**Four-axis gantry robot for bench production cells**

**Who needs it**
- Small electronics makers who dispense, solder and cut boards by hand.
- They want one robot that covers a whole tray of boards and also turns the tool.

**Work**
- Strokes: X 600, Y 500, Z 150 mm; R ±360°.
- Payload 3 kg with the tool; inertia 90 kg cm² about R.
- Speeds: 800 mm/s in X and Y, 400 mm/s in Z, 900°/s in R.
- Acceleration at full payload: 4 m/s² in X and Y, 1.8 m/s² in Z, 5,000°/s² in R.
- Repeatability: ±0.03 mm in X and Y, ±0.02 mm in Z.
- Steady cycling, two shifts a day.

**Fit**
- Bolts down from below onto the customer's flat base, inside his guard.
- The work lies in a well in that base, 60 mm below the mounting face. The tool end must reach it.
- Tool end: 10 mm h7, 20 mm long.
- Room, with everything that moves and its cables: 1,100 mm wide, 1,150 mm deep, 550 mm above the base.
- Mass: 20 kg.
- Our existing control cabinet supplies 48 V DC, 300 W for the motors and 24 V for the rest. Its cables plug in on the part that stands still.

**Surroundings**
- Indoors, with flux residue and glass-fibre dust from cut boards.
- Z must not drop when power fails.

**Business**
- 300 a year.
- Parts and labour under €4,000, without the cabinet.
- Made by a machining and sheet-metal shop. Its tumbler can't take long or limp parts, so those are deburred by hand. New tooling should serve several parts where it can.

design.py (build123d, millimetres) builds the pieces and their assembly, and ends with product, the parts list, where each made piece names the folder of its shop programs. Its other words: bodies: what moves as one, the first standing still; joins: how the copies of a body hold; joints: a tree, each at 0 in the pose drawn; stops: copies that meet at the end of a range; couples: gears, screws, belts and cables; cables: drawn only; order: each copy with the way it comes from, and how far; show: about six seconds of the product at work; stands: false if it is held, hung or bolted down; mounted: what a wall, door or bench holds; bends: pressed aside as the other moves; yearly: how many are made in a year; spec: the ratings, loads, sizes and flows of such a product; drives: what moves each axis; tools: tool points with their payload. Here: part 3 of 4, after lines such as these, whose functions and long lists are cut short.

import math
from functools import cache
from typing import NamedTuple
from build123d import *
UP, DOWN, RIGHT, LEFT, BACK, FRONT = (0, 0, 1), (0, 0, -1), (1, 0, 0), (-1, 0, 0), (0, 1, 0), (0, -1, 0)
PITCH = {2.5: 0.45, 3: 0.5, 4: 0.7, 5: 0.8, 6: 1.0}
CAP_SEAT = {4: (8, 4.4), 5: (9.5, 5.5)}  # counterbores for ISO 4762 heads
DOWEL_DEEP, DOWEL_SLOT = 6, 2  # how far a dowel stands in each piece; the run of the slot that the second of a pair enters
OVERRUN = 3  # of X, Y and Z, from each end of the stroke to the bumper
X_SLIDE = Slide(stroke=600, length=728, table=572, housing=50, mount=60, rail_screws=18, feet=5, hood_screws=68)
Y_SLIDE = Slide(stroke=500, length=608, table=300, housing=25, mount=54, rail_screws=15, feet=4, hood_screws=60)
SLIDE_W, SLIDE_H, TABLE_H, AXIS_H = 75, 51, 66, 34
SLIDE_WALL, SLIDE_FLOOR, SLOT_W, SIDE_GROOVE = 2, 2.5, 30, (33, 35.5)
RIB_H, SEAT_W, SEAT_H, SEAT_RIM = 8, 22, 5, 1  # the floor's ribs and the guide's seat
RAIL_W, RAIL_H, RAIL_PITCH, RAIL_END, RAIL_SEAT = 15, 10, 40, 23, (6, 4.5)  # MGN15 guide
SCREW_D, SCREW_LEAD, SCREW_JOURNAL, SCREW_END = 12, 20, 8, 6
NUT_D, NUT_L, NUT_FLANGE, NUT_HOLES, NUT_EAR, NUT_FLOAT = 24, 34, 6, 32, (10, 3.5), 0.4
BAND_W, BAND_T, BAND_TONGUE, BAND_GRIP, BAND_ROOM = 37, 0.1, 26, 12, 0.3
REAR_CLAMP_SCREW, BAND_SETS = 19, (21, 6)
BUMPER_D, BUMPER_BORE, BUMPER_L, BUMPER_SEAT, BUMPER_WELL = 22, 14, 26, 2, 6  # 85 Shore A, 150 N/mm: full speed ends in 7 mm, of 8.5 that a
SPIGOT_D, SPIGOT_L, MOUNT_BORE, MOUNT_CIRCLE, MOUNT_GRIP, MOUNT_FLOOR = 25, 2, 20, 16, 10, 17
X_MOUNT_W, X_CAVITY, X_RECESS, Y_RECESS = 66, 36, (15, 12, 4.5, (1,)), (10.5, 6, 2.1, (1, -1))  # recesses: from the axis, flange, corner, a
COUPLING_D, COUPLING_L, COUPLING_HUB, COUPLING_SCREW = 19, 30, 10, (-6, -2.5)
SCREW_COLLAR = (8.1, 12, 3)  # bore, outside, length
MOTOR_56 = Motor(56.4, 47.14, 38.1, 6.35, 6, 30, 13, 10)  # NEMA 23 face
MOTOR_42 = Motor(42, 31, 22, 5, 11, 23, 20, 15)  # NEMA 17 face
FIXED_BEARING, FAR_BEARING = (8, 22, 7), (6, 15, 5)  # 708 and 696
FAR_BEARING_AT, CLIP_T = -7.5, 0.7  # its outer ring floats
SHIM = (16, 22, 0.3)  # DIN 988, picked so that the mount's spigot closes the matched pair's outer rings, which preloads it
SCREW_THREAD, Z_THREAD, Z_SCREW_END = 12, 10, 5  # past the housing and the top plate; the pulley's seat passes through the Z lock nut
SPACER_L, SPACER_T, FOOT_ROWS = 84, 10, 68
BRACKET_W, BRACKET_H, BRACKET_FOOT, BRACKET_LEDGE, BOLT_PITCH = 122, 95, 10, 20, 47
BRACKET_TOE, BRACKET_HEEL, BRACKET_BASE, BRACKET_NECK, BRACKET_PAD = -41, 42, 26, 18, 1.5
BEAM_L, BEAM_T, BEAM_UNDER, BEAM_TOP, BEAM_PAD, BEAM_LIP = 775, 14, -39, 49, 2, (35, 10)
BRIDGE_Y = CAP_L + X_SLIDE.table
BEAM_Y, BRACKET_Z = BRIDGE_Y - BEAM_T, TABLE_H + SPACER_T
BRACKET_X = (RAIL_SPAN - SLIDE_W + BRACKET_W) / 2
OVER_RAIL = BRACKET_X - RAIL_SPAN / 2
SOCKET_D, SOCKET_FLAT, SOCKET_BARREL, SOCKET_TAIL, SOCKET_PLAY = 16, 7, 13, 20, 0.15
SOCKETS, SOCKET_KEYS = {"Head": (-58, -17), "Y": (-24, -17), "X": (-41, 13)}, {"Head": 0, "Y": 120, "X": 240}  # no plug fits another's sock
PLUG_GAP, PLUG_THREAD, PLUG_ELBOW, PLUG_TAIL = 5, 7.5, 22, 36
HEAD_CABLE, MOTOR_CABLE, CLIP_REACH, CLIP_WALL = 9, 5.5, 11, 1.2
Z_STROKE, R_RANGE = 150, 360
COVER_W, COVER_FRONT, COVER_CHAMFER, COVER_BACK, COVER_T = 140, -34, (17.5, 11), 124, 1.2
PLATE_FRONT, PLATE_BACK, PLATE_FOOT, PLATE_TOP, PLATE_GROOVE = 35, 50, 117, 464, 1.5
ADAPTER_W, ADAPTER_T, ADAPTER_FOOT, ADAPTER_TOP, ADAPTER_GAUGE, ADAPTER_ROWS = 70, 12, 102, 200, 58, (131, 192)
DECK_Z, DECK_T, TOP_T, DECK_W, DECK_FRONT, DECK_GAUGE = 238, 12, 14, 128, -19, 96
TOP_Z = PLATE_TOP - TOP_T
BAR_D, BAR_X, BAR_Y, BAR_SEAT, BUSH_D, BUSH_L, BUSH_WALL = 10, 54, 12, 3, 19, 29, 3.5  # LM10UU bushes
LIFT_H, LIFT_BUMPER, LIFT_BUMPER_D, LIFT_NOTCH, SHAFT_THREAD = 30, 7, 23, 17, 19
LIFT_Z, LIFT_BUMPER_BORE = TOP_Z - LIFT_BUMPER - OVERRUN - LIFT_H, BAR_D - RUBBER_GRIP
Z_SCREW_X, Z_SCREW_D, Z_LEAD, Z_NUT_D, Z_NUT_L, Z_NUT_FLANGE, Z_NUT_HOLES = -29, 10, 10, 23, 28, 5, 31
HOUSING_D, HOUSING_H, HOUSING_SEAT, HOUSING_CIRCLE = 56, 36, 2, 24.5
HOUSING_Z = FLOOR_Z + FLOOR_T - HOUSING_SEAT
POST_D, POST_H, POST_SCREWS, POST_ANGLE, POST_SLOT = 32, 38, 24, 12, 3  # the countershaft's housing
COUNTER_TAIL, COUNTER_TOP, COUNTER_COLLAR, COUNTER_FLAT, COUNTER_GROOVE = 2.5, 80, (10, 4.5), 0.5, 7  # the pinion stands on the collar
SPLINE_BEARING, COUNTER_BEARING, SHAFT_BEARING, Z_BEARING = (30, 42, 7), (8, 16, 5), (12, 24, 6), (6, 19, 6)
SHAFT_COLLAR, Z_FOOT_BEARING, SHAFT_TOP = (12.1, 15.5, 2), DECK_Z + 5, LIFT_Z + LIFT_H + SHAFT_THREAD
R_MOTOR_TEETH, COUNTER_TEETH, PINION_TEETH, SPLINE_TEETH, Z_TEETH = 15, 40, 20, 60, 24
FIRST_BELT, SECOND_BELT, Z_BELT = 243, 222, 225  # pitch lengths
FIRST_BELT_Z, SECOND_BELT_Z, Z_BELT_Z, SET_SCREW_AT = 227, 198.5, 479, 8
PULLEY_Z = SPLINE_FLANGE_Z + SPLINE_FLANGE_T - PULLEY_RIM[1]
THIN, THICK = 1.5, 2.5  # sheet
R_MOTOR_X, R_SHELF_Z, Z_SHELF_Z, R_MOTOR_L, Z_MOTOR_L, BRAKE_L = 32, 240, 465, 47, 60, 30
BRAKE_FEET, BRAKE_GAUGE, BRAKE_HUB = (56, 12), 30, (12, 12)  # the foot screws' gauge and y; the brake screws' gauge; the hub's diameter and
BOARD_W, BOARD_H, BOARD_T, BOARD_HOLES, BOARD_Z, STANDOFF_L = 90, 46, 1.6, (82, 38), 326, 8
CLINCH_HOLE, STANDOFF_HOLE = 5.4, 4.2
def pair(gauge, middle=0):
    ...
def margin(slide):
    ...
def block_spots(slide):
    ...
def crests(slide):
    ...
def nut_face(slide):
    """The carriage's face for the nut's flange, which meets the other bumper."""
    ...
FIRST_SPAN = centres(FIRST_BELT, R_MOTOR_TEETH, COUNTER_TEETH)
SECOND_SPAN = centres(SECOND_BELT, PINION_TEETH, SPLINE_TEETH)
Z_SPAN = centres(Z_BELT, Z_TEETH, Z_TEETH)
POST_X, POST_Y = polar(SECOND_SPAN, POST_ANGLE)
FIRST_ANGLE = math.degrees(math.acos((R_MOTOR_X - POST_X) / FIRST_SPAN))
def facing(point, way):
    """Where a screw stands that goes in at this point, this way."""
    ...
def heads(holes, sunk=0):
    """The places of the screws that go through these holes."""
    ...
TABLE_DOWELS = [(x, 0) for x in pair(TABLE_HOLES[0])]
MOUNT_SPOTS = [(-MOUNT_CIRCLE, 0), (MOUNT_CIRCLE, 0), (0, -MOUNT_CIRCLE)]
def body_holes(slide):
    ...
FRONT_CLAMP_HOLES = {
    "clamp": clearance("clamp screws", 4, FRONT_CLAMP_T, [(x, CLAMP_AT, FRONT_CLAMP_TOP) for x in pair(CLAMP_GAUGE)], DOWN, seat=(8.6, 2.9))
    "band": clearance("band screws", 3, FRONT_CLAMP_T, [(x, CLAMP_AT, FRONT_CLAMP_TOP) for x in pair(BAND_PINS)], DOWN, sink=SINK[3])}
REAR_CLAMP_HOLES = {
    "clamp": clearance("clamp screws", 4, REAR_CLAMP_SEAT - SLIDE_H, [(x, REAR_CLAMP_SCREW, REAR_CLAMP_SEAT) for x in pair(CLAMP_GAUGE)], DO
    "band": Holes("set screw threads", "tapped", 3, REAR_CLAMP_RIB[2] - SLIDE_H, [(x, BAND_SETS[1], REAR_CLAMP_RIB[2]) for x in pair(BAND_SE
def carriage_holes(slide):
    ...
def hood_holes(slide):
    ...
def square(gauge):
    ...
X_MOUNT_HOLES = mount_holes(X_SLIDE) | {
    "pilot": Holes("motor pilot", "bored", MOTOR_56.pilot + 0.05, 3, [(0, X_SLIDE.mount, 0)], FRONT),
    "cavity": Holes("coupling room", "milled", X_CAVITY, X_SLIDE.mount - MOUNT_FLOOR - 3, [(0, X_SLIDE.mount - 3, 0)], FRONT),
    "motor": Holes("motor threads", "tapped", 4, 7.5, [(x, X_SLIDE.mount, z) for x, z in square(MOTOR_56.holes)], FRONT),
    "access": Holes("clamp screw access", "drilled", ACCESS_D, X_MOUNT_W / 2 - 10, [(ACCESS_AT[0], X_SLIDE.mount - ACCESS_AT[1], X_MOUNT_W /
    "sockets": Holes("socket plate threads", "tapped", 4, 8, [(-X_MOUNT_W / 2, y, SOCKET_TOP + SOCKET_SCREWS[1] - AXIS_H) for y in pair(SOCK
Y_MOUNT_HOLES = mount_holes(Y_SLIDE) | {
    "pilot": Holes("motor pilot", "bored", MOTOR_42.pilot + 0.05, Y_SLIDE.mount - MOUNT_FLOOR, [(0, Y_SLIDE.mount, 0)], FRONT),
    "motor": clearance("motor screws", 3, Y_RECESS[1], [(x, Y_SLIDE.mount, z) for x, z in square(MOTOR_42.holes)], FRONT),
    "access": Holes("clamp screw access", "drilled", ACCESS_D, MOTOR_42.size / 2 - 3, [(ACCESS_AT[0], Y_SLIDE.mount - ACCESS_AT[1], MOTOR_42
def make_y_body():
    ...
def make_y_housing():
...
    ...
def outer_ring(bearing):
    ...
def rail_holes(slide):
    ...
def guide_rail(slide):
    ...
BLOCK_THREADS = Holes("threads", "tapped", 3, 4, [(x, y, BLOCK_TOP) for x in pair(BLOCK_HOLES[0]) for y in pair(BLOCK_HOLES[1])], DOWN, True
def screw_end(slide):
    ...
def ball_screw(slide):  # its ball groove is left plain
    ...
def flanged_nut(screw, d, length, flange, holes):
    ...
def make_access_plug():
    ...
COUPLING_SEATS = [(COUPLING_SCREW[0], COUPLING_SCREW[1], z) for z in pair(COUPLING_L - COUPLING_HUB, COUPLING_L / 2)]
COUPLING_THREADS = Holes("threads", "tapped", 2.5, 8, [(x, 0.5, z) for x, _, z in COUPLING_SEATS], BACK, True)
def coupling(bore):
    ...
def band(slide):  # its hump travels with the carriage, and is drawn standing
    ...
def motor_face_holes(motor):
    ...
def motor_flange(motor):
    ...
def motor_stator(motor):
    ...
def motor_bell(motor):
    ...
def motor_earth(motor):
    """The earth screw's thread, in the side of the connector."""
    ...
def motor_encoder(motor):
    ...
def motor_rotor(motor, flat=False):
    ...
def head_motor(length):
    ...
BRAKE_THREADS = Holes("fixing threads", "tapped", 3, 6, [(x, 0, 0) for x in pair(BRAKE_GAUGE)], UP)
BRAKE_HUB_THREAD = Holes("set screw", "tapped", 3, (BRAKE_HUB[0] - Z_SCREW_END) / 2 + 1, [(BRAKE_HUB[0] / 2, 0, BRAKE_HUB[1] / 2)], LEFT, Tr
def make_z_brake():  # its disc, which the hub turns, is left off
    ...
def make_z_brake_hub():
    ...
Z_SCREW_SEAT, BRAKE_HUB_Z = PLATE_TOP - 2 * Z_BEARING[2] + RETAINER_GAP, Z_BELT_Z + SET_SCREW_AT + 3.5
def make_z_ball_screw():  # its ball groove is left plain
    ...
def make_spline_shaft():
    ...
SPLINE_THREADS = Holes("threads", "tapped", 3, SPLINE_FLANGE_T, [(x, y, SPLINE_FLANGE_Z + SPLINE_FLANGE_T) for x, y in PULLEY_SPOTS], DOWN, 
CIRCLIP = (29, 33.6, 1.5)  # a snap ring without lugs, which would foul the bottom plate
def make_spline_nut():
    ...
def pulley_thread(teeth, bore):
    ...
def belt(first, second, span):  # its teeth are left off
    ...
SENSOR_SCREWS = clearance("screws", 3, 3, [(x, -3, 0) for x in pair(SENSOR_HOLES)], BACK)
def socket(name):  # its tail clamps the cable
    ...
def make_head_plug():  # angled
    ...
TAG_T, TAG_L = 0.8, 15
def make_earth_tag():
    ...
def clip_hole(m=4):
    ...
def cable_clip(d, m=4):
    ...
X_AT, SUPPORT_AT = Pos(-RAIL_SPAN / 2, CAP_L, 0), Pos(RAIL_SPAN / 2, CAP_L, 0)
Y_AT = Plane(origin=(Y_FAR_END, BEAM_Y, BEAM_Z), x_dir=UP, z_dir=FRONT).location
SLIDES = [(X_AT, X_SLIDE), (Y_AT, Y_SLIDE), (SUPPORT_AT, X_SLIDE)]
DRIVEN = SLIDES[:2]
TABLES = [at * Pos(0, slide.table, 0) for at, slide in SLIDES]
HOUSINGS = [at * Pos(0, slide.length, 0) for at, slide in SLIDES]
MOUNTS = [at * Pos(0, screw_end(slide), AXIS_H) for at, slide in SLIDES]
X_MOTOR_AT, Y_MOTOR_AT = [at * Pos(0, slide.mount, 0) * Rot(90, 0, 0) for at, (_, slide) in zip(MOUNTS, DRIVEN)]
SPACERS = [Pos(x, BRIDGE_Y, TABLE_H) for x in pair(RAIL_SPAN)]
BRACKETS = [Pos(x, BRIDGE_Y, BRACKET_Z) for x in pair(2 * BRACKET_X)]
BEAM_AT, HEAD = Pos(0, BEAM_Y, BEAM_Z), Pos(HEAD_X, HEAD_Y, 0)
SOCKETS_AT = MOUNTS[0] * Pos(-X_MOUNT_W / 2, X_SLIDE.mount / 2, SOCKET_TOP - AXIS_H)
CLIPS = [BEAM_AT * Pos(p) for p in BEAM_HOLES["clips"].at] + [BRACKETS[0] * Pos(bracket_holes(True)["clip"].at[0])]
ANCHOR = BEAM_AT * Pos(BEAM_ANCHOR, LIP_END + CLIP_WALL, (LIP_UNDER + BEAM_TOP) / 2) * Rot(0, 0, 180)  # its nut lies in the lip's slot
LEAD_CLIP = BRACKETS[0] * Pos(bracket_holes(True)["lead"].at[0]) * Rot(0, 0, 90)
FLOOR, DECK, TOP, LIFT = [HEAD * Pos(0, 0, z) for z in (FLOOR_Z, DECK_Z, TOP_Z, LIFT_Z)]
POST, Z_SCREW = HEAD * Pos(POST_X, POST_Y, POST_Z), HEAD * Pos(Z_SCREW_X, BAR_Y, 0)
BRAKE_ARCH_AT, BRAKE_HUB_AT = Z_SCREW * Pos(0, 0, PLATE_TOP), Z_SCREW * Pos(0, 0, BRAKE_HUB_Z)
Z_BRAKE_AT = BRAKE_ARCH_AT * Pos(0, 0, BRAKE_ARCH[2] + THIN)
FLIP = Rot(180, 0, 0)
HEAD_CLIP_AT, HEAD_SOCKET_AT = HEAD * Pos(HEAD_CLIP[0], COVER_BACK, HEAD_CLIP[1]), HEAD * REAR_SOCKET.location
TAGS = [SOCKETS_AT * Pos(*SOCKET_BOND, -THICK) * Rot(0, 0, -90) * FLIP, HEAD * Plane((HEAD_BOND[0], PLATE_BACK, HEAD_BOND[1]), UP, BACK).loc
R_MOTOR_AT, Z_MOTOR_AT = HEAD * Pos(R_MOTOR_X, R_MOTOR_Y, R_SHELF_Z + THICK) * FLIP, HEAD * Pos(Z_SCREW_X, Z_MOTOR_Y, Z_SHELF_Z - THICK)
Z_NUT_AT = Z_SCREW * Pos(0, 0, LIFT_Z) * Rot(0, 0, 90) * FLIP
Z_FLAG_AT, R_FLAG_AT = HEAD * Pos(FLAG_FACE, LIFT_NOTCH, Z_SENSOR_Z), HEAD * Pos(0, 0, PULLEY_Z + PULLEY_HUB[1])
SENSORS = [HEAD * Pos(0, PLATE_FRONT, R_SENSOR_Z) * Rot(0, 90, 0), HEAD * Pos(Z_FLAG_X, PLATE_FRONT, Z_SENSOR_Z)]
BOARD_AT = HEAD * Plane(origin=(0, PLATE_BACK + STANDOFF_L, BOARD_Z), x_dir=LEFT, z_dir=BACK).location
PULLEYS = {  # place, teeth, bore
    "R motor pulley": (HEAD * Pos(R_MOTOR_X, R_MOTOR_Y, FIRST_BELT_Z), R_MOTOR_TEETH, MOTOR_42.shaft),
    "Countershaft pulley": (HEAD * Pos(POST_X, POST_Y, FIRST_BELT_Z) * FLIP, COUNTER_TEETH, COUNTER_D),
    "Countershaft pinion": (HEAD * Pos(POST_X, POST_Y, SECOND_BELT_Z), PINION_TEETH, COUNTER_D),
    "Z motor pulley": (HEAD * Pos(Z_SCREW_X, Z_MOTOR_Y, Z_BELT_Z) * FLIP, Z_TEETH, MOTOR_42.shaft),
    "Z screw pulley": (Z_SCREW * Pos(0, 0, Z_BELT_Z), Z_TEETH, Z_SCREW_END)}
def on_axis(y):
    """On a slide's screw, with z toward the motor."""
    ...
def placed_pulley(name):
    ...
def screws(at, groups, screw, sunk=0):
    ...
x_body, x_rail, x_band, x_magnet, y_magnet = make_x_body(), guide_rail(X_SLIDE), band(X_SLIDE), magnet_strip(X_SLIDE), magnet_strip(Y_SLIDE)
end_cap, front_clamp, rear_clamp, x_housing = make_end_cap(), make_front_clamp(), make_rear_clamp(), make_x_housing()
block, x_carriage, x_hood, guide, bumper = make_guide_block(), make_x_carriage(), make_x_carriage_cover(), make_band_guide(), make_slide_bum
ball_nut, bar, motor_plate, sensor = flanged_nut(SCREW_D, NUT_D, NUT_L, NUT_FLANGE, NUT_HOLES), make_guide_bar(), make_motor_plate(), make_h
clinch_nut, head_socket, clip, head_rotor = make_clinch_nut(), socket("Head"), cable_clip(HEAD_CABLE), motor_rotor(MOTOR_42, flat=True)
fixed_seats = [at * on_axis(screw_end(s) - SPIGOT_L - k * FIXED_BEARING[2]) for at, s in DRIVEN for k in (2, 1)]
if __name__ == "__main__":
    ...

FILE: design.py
    couplings = [at * on_axis(screw_end(s) + s.mount - COUPLING_L - COUPLING_HUB) for at, s in DRIVEN]
    far_seats = [at * on_axis(FAR_BEARING_AT) for at, _ in DRIVEN] + [Z_SCREW * Pos(0, 0, Z_FOOT_BEARING)]
    spline_seats = [HEAD * Pos(0, 0, HOUSING_Z + z) for z in (0, HOUSING_H - SPLINE_BEARING[2])]
    counter_seats = [POST * Pos(0, 0, z) for z in (0, POST_H - COUNTER_BEARING[2])]
    shaft_seats = [LIFT * Pos(0, 0, z) for z in (0, LIFT_H - SHAFT_BEARING[2])]
    z_seats = [Z_SCREW * Pos(0, 0, Z_SCREW_SEAT + z) for z in (0, Z_BEARING[2])]
    tables = [(at, s) for at, (_, s) in zip(TABLES, SLIDES)]
    nut_seats = [at * on_axis(nut_face(s)) for at, s in tables]
    socket_seats = {name: SOCKETS_AT * Pos(x, y, -THICK) for name, (x, y) in SOCKETS.items()}
    foot_heads = lambda at, rail, driven: [at * Pos(rail + x, y, BRACKET_FOOT) for x in foot_columns(driven) for y in pair(FOOT_ROWS)]
    bolt_heads = lambda y, z: [facing((s * x, BRIDGE_Y + y, BRACKET_Z + z), FRONT) for s in (-1, 1) for x in (BRACKET_X - BOLT_PITCH, BRACKET_X)]
    assembly = Compound(children=[
        *[at * x_body for at in (X_AT, SUPPORT_AT)],  # X body
        Y_AT * make_y_body(),  # Y body-1
        *[at * x_rail for at in (X_AT, SUPPORT_AT)],  # X guide rail
        Y_AT * guide_rail(Y_SLIDE),  # Y guide rail-1
        *[at * Pos(0, y, 0) * block for at, s in tables for y in block_spots(s)],  # Guide block
        *[c for at, s in SLIDES for c in screws(at, [rail_holes(s)], cap_screw(3, 10))],  # Rail screw
        *[at * x_carriage for at in TABLES[::2]],  # X carriage
        TABLES[1] * make_y_carriage(),  # Y carriage-1
        *[c for at, s in tables for c in screws(at, [carriage_holes(s)["block"]], button_screw(3, 8))],  # Block screw
        *[at * Pos(0, y, 0) * guide for at, s in tables for y in crests(s)],  # Band guide
        *[at * x_hood for at in TABLES[::2]],  # X carriage cover
        TABLES[1] * make_y_carriage_cover(),  # Y carriage cover-1
        *[c for at, s in tables for c in screws(at, [hood_holes(s)], pan_screw(3, 6))],  # Hood screw
        *[at * Pos(x, y, TABLE_H - DOWEL_DEEP) * dowel(4, 12) for at in TABLES for x, y in TABLE_DOWELS],  # Table dowel
        *[at * end_cap for at, _ in SLIDES],  # End cap
        *[at * x_housing for at in HOUSINGS[::2]],  # X housing
        HOUSINGS[1] * make_y_housing(),  # Y housing-1
        *[c for at, s in SLIDES for c in screws(at, [body_holes(s)["lugs"]], sunk_screw(4, 16))],  # Lug screw
        *[c for at, s in SLIDES for c in screws(at, [body_holes(s)["left"], body_holes(s)["right"]], pan_screw(3, 8))],  # Side screw
        *[at * Pos(x, 0, 0) * x_magnet for at in (X_AT, SUPPORT_AT) for x in pair((BAND_W + SLOT_W) / 2)],  # X magnet strip
        *[Y_AT * Pos(x, 0, 0) * y_magnet for x in pair((BAND_W + SLOT_W) / 2)],  # Y magnet strip
        *[at * x_band for at in (X_AT, SUPPORT_AT)],  # X band
        Y_AT * band(Y_SLIDE),  # Y band-1
        *[at * front_clamp for at, _ in SLIDES],  # Front clamp
        *[c for at, _ in SLIDES for c in screws(at, [FRONT_CLAMP_HOLES["clamp"]], pan_screw(4, 8))],  # Front clamp screw
        *[c for at, _ in SLIDES for c in screws(at, [FRONT_CLAMP_HOLES["band"]], sunk_screw(3, 10))],  # Band screw
        *[at * rear_clamp for at in HOUSINGS],  # Rear clamp
        *[c for at in HOUSINGS for c in screws(at, [REAR_CLAMP_HOLES["clamp"]], cap_screw(4, 8))],  # Rear clamp screw
        *[at * Pos(x, BAND_SETS[1], SLIDE_H + BAND_T + 6) * set_screw(3, 6) for at in HOUSINGS for x in pair(BAND_SETS[0])],  # Band set screw
        *[at * on_axis(y) * bumper for at, s in SLIDES for y in (-BUMPER_SEAT, s.length + BUMPER_WELL - BUMPER_L)],  # Slide bumper
        X_AT * on_axis(0) * ball_screw(X_SLIDE),  # X ball screw-1
        Y_AT * on_axis(0) * ball_screw(Y_SLIDE),  # Y ball screw-1
        *[at * ball_nut for at in nut_seats[:2]],  # Ball nut
        nut_seats[2] * make_stop_plate(),  # Stop plate-1
        *[at * Pos(x, 0, NUT_FLANGE) * cap_screw(3, 12) for at in nut_seats for x in pair(NUT_HOLES)],  # Nut screw
        *[at * Pos(0, 0, -SHIM[2]) * ring(*SHIM) for at in fixed_seats[::2]],  # Bearing shim
        *[at * inner_ring(FIXED_BEARING) for at in fixed_seats],  # Fixed bearing inner
        *[at * outer_ring(FIXED_BEARING) for at in fixed_seats],  # Fixed bearing outer
        *[at * inner_ring(FAR_BEARING) for at in far_seats],  # Far bearing inner
        *[at * outer_ring(FAR_BEARING) for at in far_seats],  # Far bearing outer
        *[at * Pos(0, 0, -0.1 - CLIP_T) * open_ring(5, 11, CLIP_T, 4.1) for at in far_seats],  # Screw ring
        *[at * on_axis(screw_end(s) - SPIGOT_L) * make_screw_collar() for at, s in DRIVEN],  # Screw collar
        *[at * on_axis(screw_end(s) - SPIGOT_L + SCREW_COLLAR[2]) * lock_nut(8) for at, s in DRIVEN],  # Screw lock nut
        couplings[0] * coupling(MOTOR_56.shaft),  # X coupling-1
        couplings[1] * coupling(MOTOR_42.shaft),  # Y coupling-1
        *[at * facing(seat, BACK) * cap_screw(2.5, 8) for at in couplings for seat in COUPLING_SEATS],  # Coupling screw
        MOUNTS[0] * make_x_mount(),  # X mount-1
        MOUNTS[1] * make_y_mount(),  # Y mount-1
        MOUNTS[2] * make_support_plate(),  # Support plate-1
        *screws(MOUNTS[2], [SUPPORT_PLATE_HOLES], button_screw(4, 12)),  # Support screw
        *[at * facing((x, MOUNT_GRIP, z), FRONT) * cap_screw(4, 20) for at in MOUNTS[:2] for x, z in MOUNT_SPOTS],  # Mount screw
        *[c for at, holes in zip(MOUNTS, (X_MOUNT_HOLES, Y_MOUNT_HOLES)) for c in screws(at, [holes["access"]], make_access_plug())],  # Access plug
        X_MOTOR_AT * motor_flange(MOTOR_56),  # X motor flange-1
        X_MOTOR_AT * motor_stator(MOTOR_56),  # X motor stator-1
        X_MOTOR_AT * motor_bell(MOTOR_56),  # X motor bell-1
        X_MOTOR_AT * motor_encoder(MOTOR_56),  # X motor encoder-1
        X_MOTOR_AT * motor_rotor(MOTOR_56),  # X motor rotor-1
        *[X_MOTOR_AT * facing((x, y, -MOTOR_56.flange), UP) * cap_screw(4, 12) for x, y in square(MOTOR_56.holes)],  # X motor screw
        Y_MOTOR_AT * motor_flange(MOTOR_42),  # Y motor flange-1
        Y_MOTOR_AT * motor_stator(MOTOR_42),  # Y motor stator-1
        Y_MOTOR_AT * motor_bell(MOTOR_42),  # Y motor bell-1
        Y_MOTOR_AT * motor_encoder(MOTOR_42),  # Y motor encoder-1
        Y_MOTOR_AT * motor_rotor(MOTOR_42),  # Y motor rotor-1
        *[Y_MOTOR_AT * Pos(x, y, Y_RECESS[1]) * cap_screw(3, 10) for x, y in square(MOTOR_42.holes)],  # Y motor screw
        *[c for at, motor in ((X_MOTOR_AT, MOTOR_56), (Y_MOTOR_AT, MOTOR_42)) for c in screws(at, [motor_earth(motor)], pan_screw(3, 6))],  # Motor earth screw
        SOCKETS_AT * make_socket_plate(),  # Socket plate-1
        *screws(SOCKETS_AT, [SOCKET_PLATE_HOLES["screws"]], cap_screw(4, 8)),  # Socket plate screw
        socket_seats["X"] * socket("X"),  # X socket-1
        socket_seats["Y"] * socket("Y"),  # Y socket-1
        *[at * head_socket for at in (socket_seats["Head"], HEAD_SOCKET_AT * Pos(0, 0, -COVER_T))],  # Head socket
        *[at * hex_nut(SOCKET_D, 19, 3) for at in [seat * Pos(0, 0, THICK) for seat in socket_seats.values()] + [HEAD_SOCKET_AT]],  # Socket nut
        *[at * make_earth_tag() for at in TAGS],  # Earth tag
        *[at * Pos(0, 0, TAG_T) * pan_screw(4, 8) for at in TAGS],  # Tag screw
        SPACERS[0] * make_left_spacer(),  # Left spacer-1
        SPACERS[1] * make_right_spacer(),  # Right spacer-1

        *[c for at in SPACERS for c in screws(at, [spacer_holes(True)["table"]], cap_screw(5, 12))],  # Spacer screw
        *[at * Pos(0, y, SPACER_T - DOWEL_DEEP) * dowel(4, 12) for at in SPACERS for y in pair(FOOT_ROWS)],  # Bracket dowel
        BRACKETS[0] * make_left_bracket(),  # Left bracket-1
        BRACKETS[1] * make_right_bracket(),  # Right bracket-1
        *[at * cap_screw(5, 18) for at in foot_heads(BRACKETS[0], OVER_RAIL, True)],  # Left foot screw
        *[at * cap_screw(6, 18) for at in foot_heads(BRACKETS[1], -OVER_RAIL, False)],  # Right foot screw
        BEAM_AT * make_beam(),  # Beam-1
        *[at * cap_screw(6, 35) for at in bolt_heads(BRACKET_BASE, LOW_BOLT)],  # Lower beam bolt
        *[at * cap_screw(6, 30) for at in bolt_heads(BRACKET_NECK, HIGH_BOLT)],  # Upper beam bolt
        *screws(BEAM_AT, [BEAM_HOLES["dowels"]], dowel(5, 12), BEAM_T + DOWEL_DEEP),  # Slide dowel
        *screws(BEAM_AT, [BEAM_HOLES["slide"]], cap_screw(5, 20)),  # Slide screw
        LEAD_CLIP * cable_clip(MOTOR_CABLE),  # Lead clip-1
        *[at * clip for at in CLIPS + [HEAD_CLIP_AT]],  # Cable clip
        *[c for at in CLIPS + [LEAD_CLIP, HEAD_CLIP_AT] for c in screws(at, [clip_hole()], pan_screw(4, 8))],  # Clip screw
        ANCHOR * cable_clip(HEAD_CABLE, 3),  # Anchor clip-1
        ANCHOR * facing((0, 0, 0), BACK) * pan_screw(3, 8),  # Anchor screw-1
        ANCHOR * Plane((0, CLIP_WALL + 2, 0), RIGHT, BACK).location * hex_nut(3, 5.5, 2.4),  # Anchor nut-1
        HEAD * make_adapter_plate(),  # Adapter plate-1
        *screws(HEAD, [ADAPTER_HOLES["table"]], cap_screw(5, 16)),  # Adapter screw
        *screws(HEAD, [ADAPTER_HOLES["dowels"]], dowel(4, 12), ADAPTER_T + DOWEL_DEEP),  # Head dowel
        *screws(HEAD, [BACK_PLATE_HOLES["low"], ADAPTER_HOLES["high"]], cap_screw(5, 20)),  # Head screw
        HEAD * make_back_plate(),  # Back plate-1
        FLOOR * make_bottom_plate(),  # Bottom plate-1
        DECK * make_deck(),  # Deck-1
        TOP * make_top_plate(),  # Top plate-1
        *screws(HEAD, [BACK_PLATE_HOLES["dowels"]], dowel(4, 12), DOWEL_DEEP),  # Frame dowel
        *screws(HEAD, [BACK_PLATE_HOLES["shelves"]], cap_screw(5, 16)),  # Frame screw
        *[DECK * Pos(x, y, DECK_T - BAR_SEAT) * bar for x, y in BAR_SPOTS],  # Guide bar
        *screws(DECK, [DECK_HOLES["screws"]], cap_screw(4, 12)),  # Bar screw
        *screws(TOP, [TOP_HOLES["screws"]], cap_screw(4, 12)),  # Bar screw
        *[HEAD * Pos(x, y, z) * make_lift_bumper() for z in (DECK_Z + DECK_T, TOP_Z - LIFT_BUMPER) for x, y in BAR_SPOTS],  # Lift bumper
        LIFT * make_lift_block(),  # Lift block-1
        *[LIFT * Pos(x, y, LIFT_H - BUSH_L) * ring(BAR_D + 0.04, BUSH_D, BUSH_L) for x, y in BAR_SPOTS],  # Ball bush
        *screws(LIFT, [LIFT_HOLES["left"], LIFT_HOLES["right"]], set_screw(3, 3), BUSH_WALL - 3),  # Bush set screw
        *[at * inner_ring(SHAFT_BEARING) for at in shaft_seats],  # Shaft bearing inner
        *[at * outer_ring(SHAFT_BEARING) for at in shaft_seats],  # Shaft bearing outer
        LIFT * Pos(0, 0, SHAFT_BEARING[2]) * make_shaft_spacer(),  # Shaft spacer-1
        LIFT * Pos(0, 0, LIFT_H) * make_shaft_collar(),  # Shaft collar-1
        LIFT * Pos(0, 0, LIFT_H + SHAFT_COLLAR[2]) * lock_nut(12),  # Shaft lock nut-1
        Z_FLAG_AT * make_z_flag(),  # Z flag-1
        *screws(Z_FLAG_AT, [Z_FLAG_HOLES], cap_screw(3, 6)),  # Flag screw
        Z_SCREW * make_z_ball_screw(),  # Z ball screw-1
        Z_NUT_AT * flanged_nut(Z_SCREW_D, Z_NUT_D, Z_NUT_L, Z_NUT_FLANGE, Z_NUT_HOLES),  # Z ball nut-1
        *[Z_NUT_AT * Pos(x, 0, Z_NUT_FLANGE) * cap_screw(3, 10) for x in pair(Z_NUT_HOLES)],  # Z nut screw
        *[at * inner_ring(Z_BEARING) for at in z_seats],  # Z bearing inner
        *[at * outer_ring(Z_BEARING) for at in z_seats],  # Z bearing outer
        z_seats[1] * Pos(0, 0, Z_BEARING[2]) * make_bearing_retainer(),  # Bearing retainer-1
        *screws(z_seats[1] * Pos(0, 0, Z_BEARING[2]), [RETAINER_HOLES], cap_screw(3, 8)),  # Retainer screw
        z_seats[1] * Pos(0, 0, Z_BEARING[2]) * lock_nut(6),  # Z lock nut-1
        HEAD * make_spline_shaft(),  # Spline shaft-1
        HEAD * make_spline_nut(),  # Spline nut-1
        HEAD * Pos(0, 0, HOUSING_Z) * make_spline_housing(),  # Spline housing-1
        *[at * inner_ring(SPLINE_BEARING) for at in spline_seats],  # Spline bearing inner
        *[at * outer_ring(SPLINE_BEARING) for at in spline_seats],  # Spline bearing outer
        spline_seats[0] * Pos(0, 0, -CIRCLIP[2]) * open_ring(*CIRCLIP, 4),  # Spline circlip-1
        *screws(FLOOR, [FLOOR_HOLES["housing"]], cap_screw(4, 10)),  # Housing screw
        HEAD * Pos(0, 0, PULLEY_Z) * make_spline_pulley(),  # Spline pulley-1
        R_FLAG_AT * make_r_flag(),  # R flag-1
        *screws(R_FLAG_AT, [R_FLAG_HOLES], cap_screw(3, 30)),  # Pulley screw
        POST * make_countershaft_housing(),  # Countershaft housing-1
        *[FLOOR * facing((x, y, CAP_SEAT[4][1]), UP) * cap_screw(4, 12) for x, y in POST_SPOTS],  # Countershaft screw
        POST * make_countershaft(),  # Countershaft-1
        *[at * inner_ring(COUNTER_BEARING) for at in counter_seats],  # Countershaft bearing inner
        *[at * outer_ring(COUNTER_BEARING) for at in counter_seats],  # Countershaft bearing outer
        POST * Pos(0, 0, CLIP_GROOVE[1] - 0.9) * open_ring(COUNTER_GROOVE, 14, 0.9, 5.8),  # Countershaft ring-1
        placed_pulley("R motor pulley"),  # R motor pulley-1
        placed_pulley("Countershaft pulley"),  # Countershaft pulley-1
        placed_pulley("Countershaft pinion"),  # Countershaft pinion-1
        placed_pulley("Z motor pulley"),  # Z motor pulley-1
        placed_pulley("Z screw pulley"),  # Z screw pulley-1
        *[at * facing((bore / 2 - 0.5 + 5, 0, SET_SCREW_AT), LEFT) * set_screw(3, 5) for at, _, bore in PULLEYS.values()],  # Pulley set screw
        HEAD * Pos(POST_X, POST_Y, FIRST_BELT_Z) * Rot(0, 0, FIRST_ANGLE) * belt(COUNTER_TEETH, R_MOTOR_TEETH, FIRST_SPAN),  # First R belt-1
        HEAD * Pos(0, 0, SECOND_BELT_Z) * Rot(0, 0, POST_ANGLE) * belt(SPLINE_TEETH, PINION_TEETH, SECOND_SPAN),  # Second R belt-1
        Z_SCREW * Pos(0, 0, Z_BELT_Z) * Rot(0, 0, 90) * belt(Z_TEETH, Z_TEETH, Z_SPAN),  # Z belt-1
        *[HEAD * at * motor_plate for at in (R_SHELF, Z_SHELF)],  # Motor plate
        *[c for at in (R_SHELF, Z_SHELF) for c in screws(HEAD * at, [SHELF_HOLES], cap_screw(4, 10))],  # Motor plate screw
        R_MOTOR_AT * head_motor(R_MOTOR_L),  # R motor-1
        R_MOTOR_AT * head_rotor,  # R motor rotor-1
        Z_MOTOR_AT * head_motor(Z_MOTOR_L),  # Z motor-1
        Z_MOTOR_AT * head_rotor,  # Z motor rotor-1
        Z_BRAKE_AT * make_z_brake(),  # Z brake-1
        BRAKE_ARCH_AT * make_brake_bracket(),  # Brake bracket-1
        *screws(BRAKE_ARCH_AT, [BRAKE_BRACKET_HOLES["brake"]], cap_screw(3, 6)),  # Brake screw
        *screws(BRAKE_ARCH_AT, [BRAKE_BRACKET_HOLES["feet"]], cap_screw(4, 8)),  # Brake bracket screw
        BRAKE_HUB_AT * make_z_brake_hub(),  # Z brake hub-1
        BRAKE_HUB_AT * facing((Z_SCREW_END / 2 - 0.5 + 3, 0, BRAKE_HUB[1] / 2), LEFT) * set_screw(3, 3),  # Hub set screw-1
        *[at * Pos(x, y, THICK) * cap_screw(3, 6) for at in (R_MOTOR_AT, Z_MOTOR_AT) for x, y in square(MOTOR_42.holes)],  # Head motor screw
        *[at * sensor for at in SENSORS],  # Home sensor
        *[c for at in SENSORS for c in screws(at, [SENSOR_SCREWS], cap_screw(3, 8))],  # Sensor screw
        HEAD * make_board_bracket(),  # Board bracket-1
        *screws(HEAD, [STAY_HOLES["screws"]], cap_screw(4, 8)),  # Board bracket screw
        *[BOARD_AT * Pos(x, y, -STANDOFF_L) * ring(3, STANDOFF_HOLE, STANDOFF_L) for x, y in BOARD_SPOTS],  # Standoff
        BOARD_AT * make_junction_board(),  # Junction board-1
        *screws(BOARD_AT, [BOARD_SCREWS], pan_screw(3, 6)),  # Board screw
        *[HEAD * at * FLIP * clinch_nut for side in ("left", "right") for at in heads(STAY_HOLES[side], THIN)],  # Clinch nut
        *[HEAD * at * FLIP * clinch_nut for side in ("left", "right", "clip") for at in heads(REAR_HOLES[side], COVER_T)],  # Clinch nut
        *[SOCKETS_AT * at * FLIP * clinch_nut for at in heads(SOCKET_PLATE_HOLES["bond"], THICK)],  # Clinch nut
        HEAD * make_rear_cover(),  # Rear cover-1
        *screws(HEAD, [REAR_HOLES["lip"]], pan_screw(4, 8)),  # Lip screw
        HEAD_SOCKET_AT * Pos(0, 0, PLUG_GAP) * make_head_plug(),  # Head plug-1
        HEAD * make_head_cover(),  # Head cover-1
        HEAD * Pos(0, 0, WALL_TOP) * make_cover_top(),  # Cover top-1
        *screws(HEAD, COVER_HOLES.values(), pan_screw(4, 8)),  # Cover screw
        *[HEAD * heads(BACK_PLATE_HOLES[side])[0] * pan_screw(4, 8) for side in ("left", "right")],  # Earth screw
    ])


# ---- The product
def copies(name, first, last=None):
    return [f"{name}-{k}" for k in range(first, (last or first) + 1)]


def share(name, k, each):
    """The copies that belong to the k-th user of a piece."""
    return copies(name, (k - 1) * each + 1, k * each)


def made(material, finish):
    return lambda *names: {name: {"folder": name.lower().replace(" ", "_"), "material": material, "finish": finish} for name in names}


def bought(what, *names, **more):
    return {name: {"bought": what, **more} for name in names}


def threads(*groups):
    return [{"male": False, "d": h.d, "pitch": PITCH[h.d], "from": list(p), "to": list(Vector(p) + Vector(h.way) * h.depth)} for h in groups for p in h.at]


def axial_thread(male, d, pitch, z0, z1):
    return [{"male": male, "d": d, "pitch": pitch, "from": [0, 0, z0], "to": [0, 0, z1]}]


def bearing(what, name, **more):
    return bought(what, f"{name} inner", f"{name} outer", **more)


def rings(name, k):
    return [f"{name} inner-{k}", f"{name} outer-{k}"]


RAIL, BALL_SCREW = "linear guide rail MGN15, interchangeable, cut to length", "ball screw 12 x 20, rolled, ends machined"
SOCKET = "keyed circular panel socket M16 with a flat, {} poles, 3 A, with cable clamp"
Z_BALL_SCREW, SPLINE = "ball screw 10 x 10, rolled, ends machined", "ball spline 16 with flanged nut 30 x 50, ends and nut machined to drawing"
X_MOTOR, Y_MOTOR = "closed-loop stepper motor NEMA 23, 48 V 4 A, 1 mH, 0.8 N m, with encoder", "closed-loop stepper motor NEMA 17, 48 V 2.8 A, 1.1 mH, 0.42 N m, with encoder"
Z_BRAKE = "spring-applied brake 24 V 2 W, 0.2 N m, with a hub for a 5 mm shaft"
Z_MOTOR, R_MOTOR = "five-phase stepper motor NEMA 17, 48 V 1.8 A, 0.5 N m", "five-phase stepper motor NEMA 17, 48 V 0.75 A, 0.24 N m"
STEEL, BRIGHT = {"material": "steel", "finish": "steel"}, {"material": "aluminium", "finish": "aluminium"}
DARK, PLATED = "black paint", "zinc steel"

PIECES = {  # screws in metal, and all set screws, go in with thread locker; the two earth screws, on the earthed back plate, are free for a tool's antistatic lead
    **made("aluminium 6063-T6", "aluminium")("X body", "Y body", "X carriage", "Y carriage", "Left bracket", "Right bracket", "Beam"),
    **made("aluminium 6061-T6", "aluminium")("Y housing", "Y mount", "Rear clamp", "Left spacer", "Right spacer", "Adapter plate", "Back plate", "Bottom plate", "Deck", "Top plate",
                                             "Lift block", "Spline housing", "Countershaft housing", "Spline pulley", "X mount", "Stop plate"),
    **made("aluminium 6061-T6", "#98a0a8 paint")("End cap", "X housing"),
    **made("aluminium 6061-T6", "#838c94 paint")("Front clamp"),
    **made("acetal (POM)", "#dde1e7 plastic")("X carriage cover", "Y carriage cover"),
    **made("acetal (POM)", "white plastic")("Band guide"),
    **made("TPU", "black rubber")("Slide bumper"),
    **made("rubber NBR", "black rubber")("Lift bumper"),
    **made("stainless steel 303", "stainless steel")("Screw collar", "Shaft collar", "Shaft spacer", "Countershaft"),
    **made("hardened shaft steel", "steel")("Guide bar"),
    **made("steel DC01", "zinc steel")("Socket plate", "Bearing retainer", "Z flag", "R flag", "Motor plate", "Brake bracket", "Support plate"),
    **made("aluminium 5052-H32", "aluminium")("Board bracket"),
    **made("aluminium 5052-H32", "white paint")("Head cover", "Cover top", "Rear cover"),
    **made("FR4", "green plastic")("Junction board"),
    **bought(RAIL, "X guide rail", grams=770, **STEEL),
    **bought(RAIL, "Y guide rail", grams=640, **STEEL),
    **bought("linear guide block MGN15C, interchangeable, light preload", "Guide block", grams=59, threads=threads(BLOCK_THREADS), **STEEL),
    **bought(BALL_SCREW, "X ball screw", grams=600, threads=axial_thread(True, 8, 1, screw_end(X_SLIDE) - 1, screw_end(X_SLIDE) + SCREW_THREAD), **STEEL),
    **bought(BALL_SCREW, "Y ball screw", grams=490, threads=axial_thread(True, 8, 1, screw_end(Y_SLIDE) - 1, screw_end(Y_SLIDE) + SCREW_THREAD), **STEEL),
    **bought(BALL_SCREW, "Ball nut", grams=110, **STEEL),
    **bought(Z_BALL_SCREW, "Z ball screw", grams=122, threads=axial_thread(True, 6, 0.75, PLATE_TOP - 1.5, PLATE_TOP + Z_THREAD), **STEEL),
    **bought(Z_BALL_SCREW, "Z ball nut", grams=85, **STEEL),
    **bought(SPLINE, "Spline shaft", grams=515, threads=axial_thread(True, 12, 1.25, LIFT_Z + LIFT_H, SHAFT_TOP), **STEEL),
    **bought(SPLINE, "Spline nut", grams=210, threads=threads(SPLINE_THREADS), **STEEL),
    **bought("linear ball bearing LM10UU", "Ball bush", grams=30, **STEEL),
    **bought(X_MOTOR, "X motor flange", grams=50, **BRIGHT),
    **bought(X_MOTOR, "X motor stator", grams=340, material="steel", finish=DARK),
    **bought(X_MOTOR, "X motor bell", grams=70, **BRIGHT),
    **bought(X_MOTOR, "X motor encoder", grams=40, threads=threads(motor_earth(MOTOR_56)), material="plastic", finish="black plastic"),
    **bought(X_MOTOR, "X motor rotor", grams=200, **STEEL),
    **bought(Y_MOTOR, "Y motor flange", grams=45, threads=threads(motor_face_holes(MOTOR_42)), **BRIGHT),
    **bought(Y_MOTOR, "Y motor stator", grams=190, material="steel", finish=DARK),
    **bought(Y_MOTOR, "Y motor bell", grams=60, **BRIGHT),
    **bought(Y_MOTOR, "Y motor encoder", grams=35, threads=threads(motor_earth(MOTOR_42)), material="plastic", finish="black plastic"),
    **bought(Y_MOTOR, "Y motor rotor", grams=70, **STEEL),
    **bought(Z_MOTOR, "Z motor", grams=420, threads=threads(motor_face_holes(MOTOR_42)), material="steel", finish=DARK),
    **bought(Z_MOTOR, "Z motor rotor", grams=70, **STEEL),
    **bought(Z_BRAKE, "Z brake", grams=150, threads=threads(BRAKE_THREADS), **STEEL),
    **bought(Z_BRAKE, "Z brake hub", grams=10, threads=threads(BRAKE_HUB_THREAD), **STEEL),
    **bought(R_MOTOR, "R motor", grams=280, threads=threads(motor_face_holes(MOTOR_42)), material="steel", finish=DARK),
    **bought(R_MOTOR, "R motor rotor", grams=70, **STEEL),
    **bought("clamping jaw coupling 19 x 30, bores 6 and 6.35", "X coupling", grams=19, threads=threads(COUPLING_THREADS), **BRIGHT),
    **bought("clamping jaw coupling 19 x 30, bores 6 and 5", "Y coupling", grams=19, threads=threads(COUPLING_THREADS), **BRIGHT),
    **{name: {"bought": f"timing pulley HTD 3M, {teeth} teeth, bore {bore}", "threads": threads(pulley_thread(teeth, bore)), **BRIGHT} for name, (_, teeth, bore) in PULLEYS.items()},
    **{name: {"bought": f"timing belt HTD {length}-3M-6", "material": "rubber", "finish": "black rubber"} for name, length in (("First R belt", FIRST_BELT), ("Second R belt", SECOND_BELT), ("Z belt", Z_BELT))},
    **bought("sealing band, spring-hard magnetic stainless strip 37 x 0.1", "X band", "Y band", material="stainless steel", finish="stainless steel", flexible=True),
    **bought("magnetic rubber strip 3.5 x 1", "X magnet strip", "Y magnet strip", material="rubber", finish="black rubber"),
    **bought("slotted optical sensor 24 V 15 mA, NPN", "Home sensor", grams=4, material="plastic", finish="black plastic"),
    **{f"{name} socket": {"bought": SOCKET.format(poles), "grams": 20, "threads": axial_thread(True, SOCKET_D, 0.75, 0, SOCKET_BARREL), "material": "brass", "finish": "nickel"}
       for name, poles in (("X", 14), ("Y", 12), ("Head", 19))},
    **bought("panel nut M16 x 0.75", "Socket nut", threads=axial_thread(False, SOCKET_D, 0.75, 0, 3), material="brass", finish="nickel"),
    **bought("keyed circular cable plug M16, angled, 19 poles, 3 A, with cable clamp", "Head plug", grams=35, threads=axial_thread(False, SOCKET_D, 0.75, 0, PLUG_THREAD), material="brass", finish="nickel"),
    **bought("nylon P-clip for 5.5 mm cable", "Lead clip", material="plastic", finish="black plastic"),
    **bought("nylon P-clip for 9 mm cable", "Cable clip", material="plastic", finish="black plastic"),
    **bought("nylon P-clip for 9 mm cable and an M3 screw", "Anchor clip", material="plastic", finish="black plastic"),
    **bought("toothed ring terminal M4, crimped", "Earth tag", material="brass", finish="nickel"),
    **bought("rubber blanking plug for a 10 mm hole", "Access plug", material="rubber", finish="black rubber"),
    **bearing("angular contact ball bearing 708, 8 x 22 x 7, matched DF pair, preloaded", "Fixed bearing", **STEEL),
    **bearing("angular contact ball bearing 726, 6 x 19 x 6, matched DF pair, preloaded", "Z bearing", **STEEL),
    **bearing("BEARING 696", "Far bearing"), **bearing("BEARING 6901", "Shaft bearing"), **bearing("BEARING 688", "Countershaft bearing"),
    **bearing("ball bearing 6806 ZZ, 30 x 42 x 7", "Spline bearing", grams=12, **STEEL),
    **bought("snap ring for a 30 mm shaft, section 2.3 x 1.5", "Spline circlip", flexible=True, material="spring steel", finish="blackened steel"),
    **bought("DIN6799 5", "Screw ring"), **bought("DIN6799 7", "Countershaft ring"),
    **bought("ISO10511 M8x1", "Screw lock nut"), **bought("ISO10511 M6x0.75", "Z lock nut"), **bought("ISO10511 M12x1.25", "Shaft lock nut"),
    **bought("shim ring DIN 988 16 x 22 x 0.3", "Bearing shim", **STEEL),
    **bought("ISO2338 4x12", "Table dowel", "Bracket dowel", "Head dowel", "Frame dowel"), **bought("ISO2338 5x12", "Slide dowel"),
    **bought("ISO4032 M3", "Anchor nut"), **bought("CLINCH M4", "Clinch nut"), **bought("STANDOFF M3x8", "Standoff"),
    **bought("ISO4026 M3x3", "Bush set screw", "Hub set screw"), **bought("ISO4026 M3x5", "Pulley set screw"), **bought("ISO4026 M3x6", "Band set screw"),
    **bought("ISO10642 M3x10", "Band screw", finish=PLATED), **bought("ISO10642 M4x16", "Lug screw"), **bought("ISO7380 M3x8", "Block screw"),
    **bought("ISO7045 M3x6", "Hood screw", "Board screw"), **bought("ISO7045 M3x6", "Motor earth screw", finish=PLATED), **bought("ISO7045 M3x8", "Side screw", "Anchor screw"),
    **bought("ISO7045 M4x8", "Cover screw", "Earth screw", "Lip screw", "Clip screw", "Tag screw"), **bought("ISO7045 M4x8", "Front clamp screw", finish=PLATED),
    **bought("ISO7380 M4x12", "Support screw"),
    **bought("ISO4762 M3x6", "Flag screw", "Head motor screw", "Brake screw"), **bought("ISO4762 M3x8", "Retainer screw", "Sensor screw"), **bought("ISO4762 M3x12", "Nut screw"),
    **bought("ISO4762 M3x10", "Rail screw", "Z nut screw"), **bought("ISO4762 M3x10", "Y motor screw", finish=PLATED), **bought("ISO4762 M3x30", "Pulley screw"),
    **bought("ISO4762 M2.5x8", "Coupling screw"),
    **bought("ISO4762 M4x8", "Socket plate screw", "Board bracket screw", "Brake bracket screw"), **bought("ISO4762 M4x8", "Rear clamp screw", finish=PLATED),
    **bought("ISO4762 M4x10", "Housing screw", "Motor plate screw"), **bought("ISO4762 M4x12", "X motor screw", "Bar screw", "Countershaft screw"),
    **bought("ISO4762 M4x20", "Mount screw"), **bought("ISO4762 M5x12", "Spacer screw"), **bought("ISO4762 M5x16", "Adapter screw", "Frame screw"),
    **bought("ISO4762 M5x20", "Slide screw", "Head screw"), **bought("ISO4762 M5x18", "Left foot screw", finish=PLATED), **bought("ISO4762 M6x18", "Right foot screw", finish=PLATED),
    **bought("ISO4762 M6x30", "Upper beam bolt"), **bought("ISO4762 M6x35", "Lower beam bolt")}


def own(name, k):
    """The copy of a piece that has an X and a Y size, on slide k: 1 is X, 2 is Y and 3 the support."""
    return f"{'XYX'[k - 1]} {name}-{(1, 1, 2)[k - 1]}"


def magnets(k):
    return share(f"{'XYX'[k - 1]} magnet strip", (1, 1, 2)[k - 1], 2)


def rail_screws(k):
    first = 1 + sum(slide.rail_screws for _, slide in SLIDES[:k - 1])
    return copies("Rail screw", first, first + SLIDES[k - 1][1].rail_screws - 1)


def motor_parts(axis):
    return [f"{axis} motor {part}-1" for part in ("flange", "stator", "bell", "encoder")]


def flange(k):
    """What meets the bumper at the motor end of slide k."""
    return f"Ball nut-{k}" if k < 3 else "Stop plate-1"


def riding(k):
    """What moves with the carriage of slide k."""
    return ([own("carriage", k), own("carriage cover", k), flange(k)] + share("Block screw", k, 8) + share("Hood screw", k, 4)
            + [c for name in ("Guide block", "Band guide", "Table dowel", "Nut screw") for c in share(name, k, 2)])


def spinning(k):
    """What turns with the screw of slide k."""
    return ([own(name, k) for name in ("ball screw", "coupling", "motor rotor")] + share("Fixed bearing inner", k, 2) + share("Coupling screw", k, 2)
            + [f"{name}-{k}" for name in ("Far bearing inner", "Screw ring", "Screw collar", "Screw lock nut")])


def every(**counts):
    return [copy for name, count in counts.items() for copy in copies(name.replace("_", " "), 1, count)]


Y_FIXED = ([own(name, 2) for name in ("body", "guide rail", "housing", "band", "mount")] + magnets(2) + rail_screws(2) + motor_parts("Y") + every(Y_motor_screw=4)
           + ["End cap-2", "Front clamp-2", "Rear clamp-2", "Far bearing outer-2", "Bearing shim-2", "Access plug-2", "Motor earth screw-2"]
           + share("Lug screw", 2, 4) + share("Side screw", 2, 4) + share("Mount screw", 2, 3)
           + [c for name in ("Front clamp screw", "Band screw", "Rear clamp screw", "Band set screw", "Fixed bearing outer", "Slide bumper") for c in share(name, 2, 2)])
BODIES = {
    "base": every(X_body=2),
    "X screw": spinning(1),
    "bridge": riding(1) + riding(3) + Y_FIXED + every(
        Left_spacer=1, Right_spacer=1, Spacer_screw=8, Bracket_dowel=4, Left_bracket=1, Right_bracket=1, Left_foot_screw=4, Right_foot_screw=4, Beam=1, Lower_beam_bolt=4,
        Upper_beam_bolt=4, Slide_dowel=2, Slide_screw=8, Lead_clip=1, Cable_clip=4, Clip_screw=5, Anchor_clip=1, Anchor_screw=1, Anchor_nut=1),
    "Y screw": spinning(2),
    "head": riding(2) + ["Far bearing outer-3", "Head socket-2", "Socket nut-4", "Cable clip-5", "Clip screw-6", "Earth tag-2", "Tag screw-2"] + every(
        Adapter_plate=1, Adapter_screw=4, Head_dowel=2, Head_screw=4, Back_plate=1, Bottom_plate=1, Deck=1, Top_plate=1, Frame_dowel=3, Frame_screw=6, Guide_bar=2, Bar_screw=4,
        Lift_bumper=4, Z_bearing_outer=2, Bearing_retainer=1, Retainer_screw=3, Spline_housing=1, Spline_bearing_outer=2, Housing_screw=4, Countershaft_housing=1,
        Countershaft_screw=2, Countershaft_bearing_outer=2, First_R_belt=1, Second_R_belt=1, Z_belt=1, Motor_plate=2, Motor_plate_screw=4, R_motor=1, Z_motor=1, Z_brake=1, Brake_bracket=1, Brake_screw=2, Brake_bracket_screw=2,
        Head_motor_screw=8, Home_sensor=2, Sensor_screw=4, Board_bracket=1, Board_bracket_screw=2, Standoff=4, Junction_board=1, Board_screw=4, Clinch_nut=7, Rear_cover=1,
        Lip_screw=2, Head_plug=1, Head_cover=1, Cover_top=1, Cover_screw=16, Earth_screw=2),
    "Z rotor": ["Z motor rotor-1", "Z motor pulley-1", "Pulley set screw-4"],
    "Z screw": ["Z ball screw-1", "Z screw pulley-1", "Pulley set screw-5", "Z brake hub-1", "Hub set screw-1", "Z lock nut-1", "Far bearing inner-3", "Screw ring-3"] + every(Z_bearing_inner=2),
    "lift": every(Lift_block=1, Ball_bush=2, Bush_set_screw=2, Shaft_bearing_outer=2, Z_flag=1, Flag_screw=2, Z_ball_nut=1, Z_nut_screw=2),
    "R rotor": ["R motor rotor-1", "R motor pulley-1", "Pulley set screw-1"],
    "countershaft": copies("Pulley set screw", 2, 3) + every(Countershaft=1, Countershaft_pulley=1, Countershaft_pinion=1, Countershaft_bearing_inner=2, Countershaft_ring=1),
    "spline nut": every(Spline_nut=1, Spline_bearing_inner=2, Spline_circlip=1, Spline_pulley=1, R_flag=1, Pulley_screw=4),
    "shaft": every(Spline_shaft=1, Shaft_bearing_inner=2, Shaft_spacer=1, Shaft_collar=1, Shaft_lock_nut=1)}


def pressed(host, *guests):
    return [[guest, host, "press"] for guest in guests]


def slide_joins(k):
    bumpers = share("Slide bumper", k, 2)
    joins = ([[strip, own("body", k), "glue"] for strip in magnets(k)] + pressed(own("carriage", k), *share("Table dowel", k, 2), *share("Band guide", k, 2))
             + pressed(f"End cap-{k}", bumpers[0]) + pressed(own("housing", k), bumpers[1]))
    if k < 3:
        joins += (pressed(own("mount", k), f"Access plug-{k}") + pressed(own("ball screw", k), f"Far bearing inner-{k}")
                  + [[own("coupling", k), own(shaft, k), "clamp"] for shaft in ("ball screw", "motor rotor")] + [[f"Screw ring-{k}", own("ball screw", k), "snap"]])
    return joins


JOINS = (
    slide_joins(1) + slide_joins(2) + slide_joins(3)
    + pressed("Left spacer-1", *copies("Bracket dowel", 1, 2)) + pressed("Right spacer-1", *copies("Bracket dowel", 3, 4)) + pressed("Beam-1", *every(Slide_dowel=2))
    + pressed("Adapter plate-1", *every(Head_dowel=2)) + pressed("Back plate-1", *every(Frame_dowel=3))
    + pressed("Lift block-1", *every(Shaft_bearing_outer=2)) + pressed("Z ball screw-1", "Far bearing inner-3")
    + pressed("Guide bar-1", "Lift bumper-1", "Lift bumper-3") + pressed("Guide bar-2", "Lift bumper-2", "Lift bumper-4")
    + pressed("Spline housing-1", *every(Spline_bearing_outer=2)) + pressed("Spline nut-1", *every(Spline_bearing_inner=2))
    + pressed("Countershaft housing-1", *every(Countershaft_bearing_outer=2)) + pressed("Countershaft-1", *every(Countershaft_bearing_inner=2))
    + pressed("Board bracket-1", *every(Standoff=4, Clinch_nut=4)) + pressed("Rear cover-1", *copies("Clinch nut", 5, 7)) + pressed("Socket plate-1", "Clinch nut-8")
    + [["Screw ring-3", "Z ball screw-1", "snap"], ["Countershaft ring-1", "Countershaft-1", "snap"], ["Spline circlip-1", "Spline nut-1", "snap"],
       ["Cover top-1", "Head cover-1", "weld"]])  # a TIG seam, dressed before painting


def spot(place, x=0, y=0, z=0):
    return [round(v, 3) for v in (place * Pos(x, y, z)).position]


def heading(place, way):
    return [round(v, 6) for v in (place * Pos(way)).position - place.position]


def hinge(name, on, at, axis, **more):
    return {"name": name, "type": "hinge", "on": on, "moves": name, "at": at, "axis": list(axis), **more}


def travel(slide):
    """From the motor end's bumper to the far one, counted from where the carriage stands."""
    return [slide.table - slide.length + margin(slide) - OVERRUN, slide.table - margin(slide) + OVERRUN]


Z_TRAVEL = [-OVERRUN, Z_STROKE + OVERRUN]

JOINTS = [  # X, Y and Z are given from bumper to bumper; the controller's limits lie 3 inside, and leave the whole stroke
    {"name": "X", "type": "slide", "on": "base", "moves": "bridge", "at": spot(TABLES[0], z=SEAT_H + RAIL_H), "axis": list(FRONT), "range": travel(X_SLIDE)},
    {"name": "Y", "type": "slide", "on": "bridge", "moves": "head", "at": spot(TABLES[1], z=SEAT_H + RAIL_H), "axis": list(RIGHT), "range": travel(Y_SLIDE)},
    {"name": "Z", "type": "slide", "on": "head", "moves": "lift", "at": spot(LIFT, 0, BAR_Y, LIFT_H / 2), "axis": list(DOWN), "range": Z_TRAVEL},  # the tip ends 68 under the rails' soles: the work lies in a well between them
    {"name": "R", "type": "hinge", "on": "lift", "moves": "shaft", "at": spot(LIFT, z=LIFT_H / 2), "axis": list(UP), "range": [-R_RANGE, R_RANGE]},
    hinge("X screw", "base", spot(MOUNTS[0], y=-9), BACK),
    hinge("Y screw", "bridge", spot(MOUNTS[1], y=-9), LEFT),
    hinge("Z screw", "head", spot(Z_SCREW, z=PLATE_TOP - Z_BEARING[2]), UP),
    hinge("Z rotor", "head", spot(Z_MOTOR_AT), UP),
    hinge("spline nut", "head", spot(HEAD, z=HOUSING_Z + HOUSING_H / 2), UP),
    hinge("countershaft", "head", spot(POST, z=POST_H / 2), UP),
    hinge("R rotor", "head", spot(R_MOTOR_AT), UP)]
COUPLES = [
    {"follows": "X screw", "drive": "X", "ratio": 360 / SCREW_LEAD, "between": ["X ball screw-1", "Ball nut-1"], "unit": True},
    {"follows": "Y screw", "drive": "Y", "ratio": 360 / SCREW_LEAD, "between": ["Y ball screw-1", "Ball nut-2"], "unit": True},
    {"follows": "Z screw", "drive": "Z", "ratio": 360 / Z_LEAD, "between": ["Z ball screw-1", "Z ball nut-1"], "unit": True},
    {"follows": "Z rotor", "drive": "Z screw", "between": ["Z motor pulley-1", "Z screw pulley-1"], "belt": "Z belt-1"},
    {"follows": "spline nut", "drive": "R", "ratio": 1, "between": ["Spline nut-1", "Spline shaft-1"]},
    {"follows": "countershaft", "drive": "spline nut", "between": ["Countershaft pinion-1", "Spline pulley-1"], "belt": "Second R belt-1"},
    {"follows": "R rotor", "drive": "countershaft", "between": ["R motor pulley-1", "Countershaft pulley-1"], "belt": "First R belt-1"}]
# X and Y home against the motor end's bumper, then on the encoder's index: each coupling is clamped with the index half a lead from there, and the offset to zero is stored.
STOPS = [
    *[{"joint": axis, "at": at, "between": pieces} for k, axis, slide in ((1, "X", X_SLIDE), (2, "Y", Y_SLIDE))
      for at, pieces in zip(travel(slide), ([flange(k), f"Slide bumper-{2 * k}"], [own("carriage", k), f"Slide bumper-{2 * k - 1}"]))],
    {"joint": "Z", "at": Z_TRAVEL[0], "between": ["Lift block-1", "Lift bumper-3"]}, {"joint": "Z", "at": Z_TRAVEL[1], "between": ["Lift block-1", "Lift bumper-1"]}]


def put(what, way=None, far=30, **more):
    step = {"put": [what] if isinstance(what, str) else list(what), **more}
    return step | {"from": list(way), "travel": far} if way else step


def built(name, steps, way=None, far=30, **more):
    """Builds a group aside, and puts it on."""
    return [{"group": name, "steps": steps}, put("@" + name, way, far, **more)]


def slide_order(k):
    at, slide = SLIDES[k - 1]
    up, down, motor, far, left, right = (heading(at, way) for way in (UP, DOWN, BACK, FRONT, LEFT, RIGHT))
    axis, sides, bumpers = ("X", "Y", "Support")[k - 1], share("Side screw", k, 4), share("Slide bumper", k, 2)
    table = [put(own("carriage", k)), put(share("Guide block", k, 2), down), put(share("Block screw", k, 8), up, 50), put(share("Table dowel", k, 2) + share("Band guide", k, 2), up)]
    housing, drive = [put(own("housing", k)), put(bumpers[1], far)], []
    if k < 3:
        inside = [put([own("ball screw", k), flange(k)], motor, slide.length + 20), put(share("Nut screw", k, 2), motor, 20),
                  put(bumpers[0], far, 40), put(rings("Far bearing", k), far), put(f"Screw ring-{k}", left, 12)]
        cap = [put(f"End cap-{k}", far, 40)]  # the far bearing is wider than the bumper's bore, so the bumper waits on the screw, and the carriage pushes it home
        housing += [put(f"Bearing shim-{k}", motor)] + [put(rings("Fixed bearing", n), motor) for n in (2 * k - 1, 2 * k)]
        motor_screws = [put(every(X_motor_screw=4), motor, 70)] if k == 1 else [
            put(screw, path=[[12, 0, 0], [0, y, 0]]) for screw, y in zip(every(Y_motor_screw=4), (20, -20, 20, -20))]
        drive = [put(f"Screw collar-{k}", motor, 40), put(f"Screw lock nut-{k}", motor, 40), put(own("coupling", k), motor), put(f"Coupling screw-{2 * k - 1}", up),
                 put(own("mount", k), motor, 60), put(share("Mount screw", k, 3), motor, 70), put(motor_parts(axis) + [own("motor rotor", k)], motor),
                 *motor_screws, put(f"Coupling screw-{2 * k}", up, 45), put(f"Access plug-{k}", up), put(f"Motor earth screw-{k}", up)]
    else:
        table, inside = table + [put(flange(k), motor), put(share("Nut screw", k, 2), motor)], []
        housing += [put("Support plate-1", motor), put(every(Support_screw=2), motor)]
        cap = built(f"{axis} cap", [put(f"End cap-{k}"), put(bumpers[0], motor)], far, 40)
    return [put(own("body", k)), put(magnets(k), up), put(own("guide rail", k), up, 60), put(rail_screws(k), up, 60),
            *built(f"{axis} table", table, motor, slide.length - slide.table + 60), *inside, *built(f"{axis} housing", housing, motor, 130),
            *cap, put(share("Lug screw", k, 4), down), put(sides[:2], left), put(sides[2:], right), *drive,
            put(own("band", k), up), put(f"Front clamp-{k}", far), put(share("Front clamp screw", k, 2) + share("Band screw", k, 2), up),
            put(f"Rear clamp-{k}", up), put(share("Rear clamp screw", k, 2) + share("Band set screw", k, 2), up), put(own("carriage cover", k), up), put(share("Hood screw", k, 4), up)]


def motor_order(axis, k, way, parts, *more):
    steps = [put(parts), put(f"Motor plate-{k}", way, 50), put(share("Head motor screw", k, 4), way), *more]
    return built(f"{axis} drive", steps, BACK, 80) + [put(share("Motor plate screw", k, 2), BACK, 70)]


CASSETTE = [
    put("Lift block-1"), put(every(Ball_bush=2), UP, 40), put("Bush set screw-1", LEFT, 10), put("Bush set screw-2", RIGHT, 10),
    put(rings("Shaft bearing", 1), DOWN), put("Shaft spacer-1", UP), put(rings("Shaft bearing", 2), UP),
    put("Z flag-1", BACK), put(every(Flag_screw=2), BACK), put(["Z ball screw-1", "Z ball nut-1"], DOWN, 105), put(every(Z_nut_screw=2), DOWN),
    put(rings("Far bearing", 3), DOWN), put("Screw ring-3", LEFT, 12), put(every(Guide_bar=2), UP, 210), put(copies("Lift bumper", 1, 2), DOWN), put(copies("Lift bumper", 3, 4), UP),
    put("Deck-1", DOWN), put(copies("Bar screw", 1, 2), DOWN), put("Top plate-1", UP, 60), put(copies("Bar screw", 3, 4), UP),
    put(rings("Z bearing", 1), UP, 55), put(rings("Z bearing", 2), UP, 55), put("Bearing retainer-1", UP, 40), put(every(Retainer_screw=3), UP), put("Z lock nut-1", UP, 40)]
COUNTERSHAFT = [  # no press goes through the balls: a sleeve bears on the upper bearing's inner ring, then on its outer ring, and on both rings of the lower one
    put("Countershaft-1"), put(rings("Countershaft bearing", 2), DOWN, 50), put("Countershaft housing-1", DOWN, 50), put(rings("Countershaft bearing", 1), DOWN),
    put("Countershaft ring-1", LEFT), put("Countershaft pinion-1", UP, 50), put("Pulley set screw-3", RIGHT, 10), put("Countershaft pulley-1", UP), put("Pulley set screw-2", RIGHT, 10)]
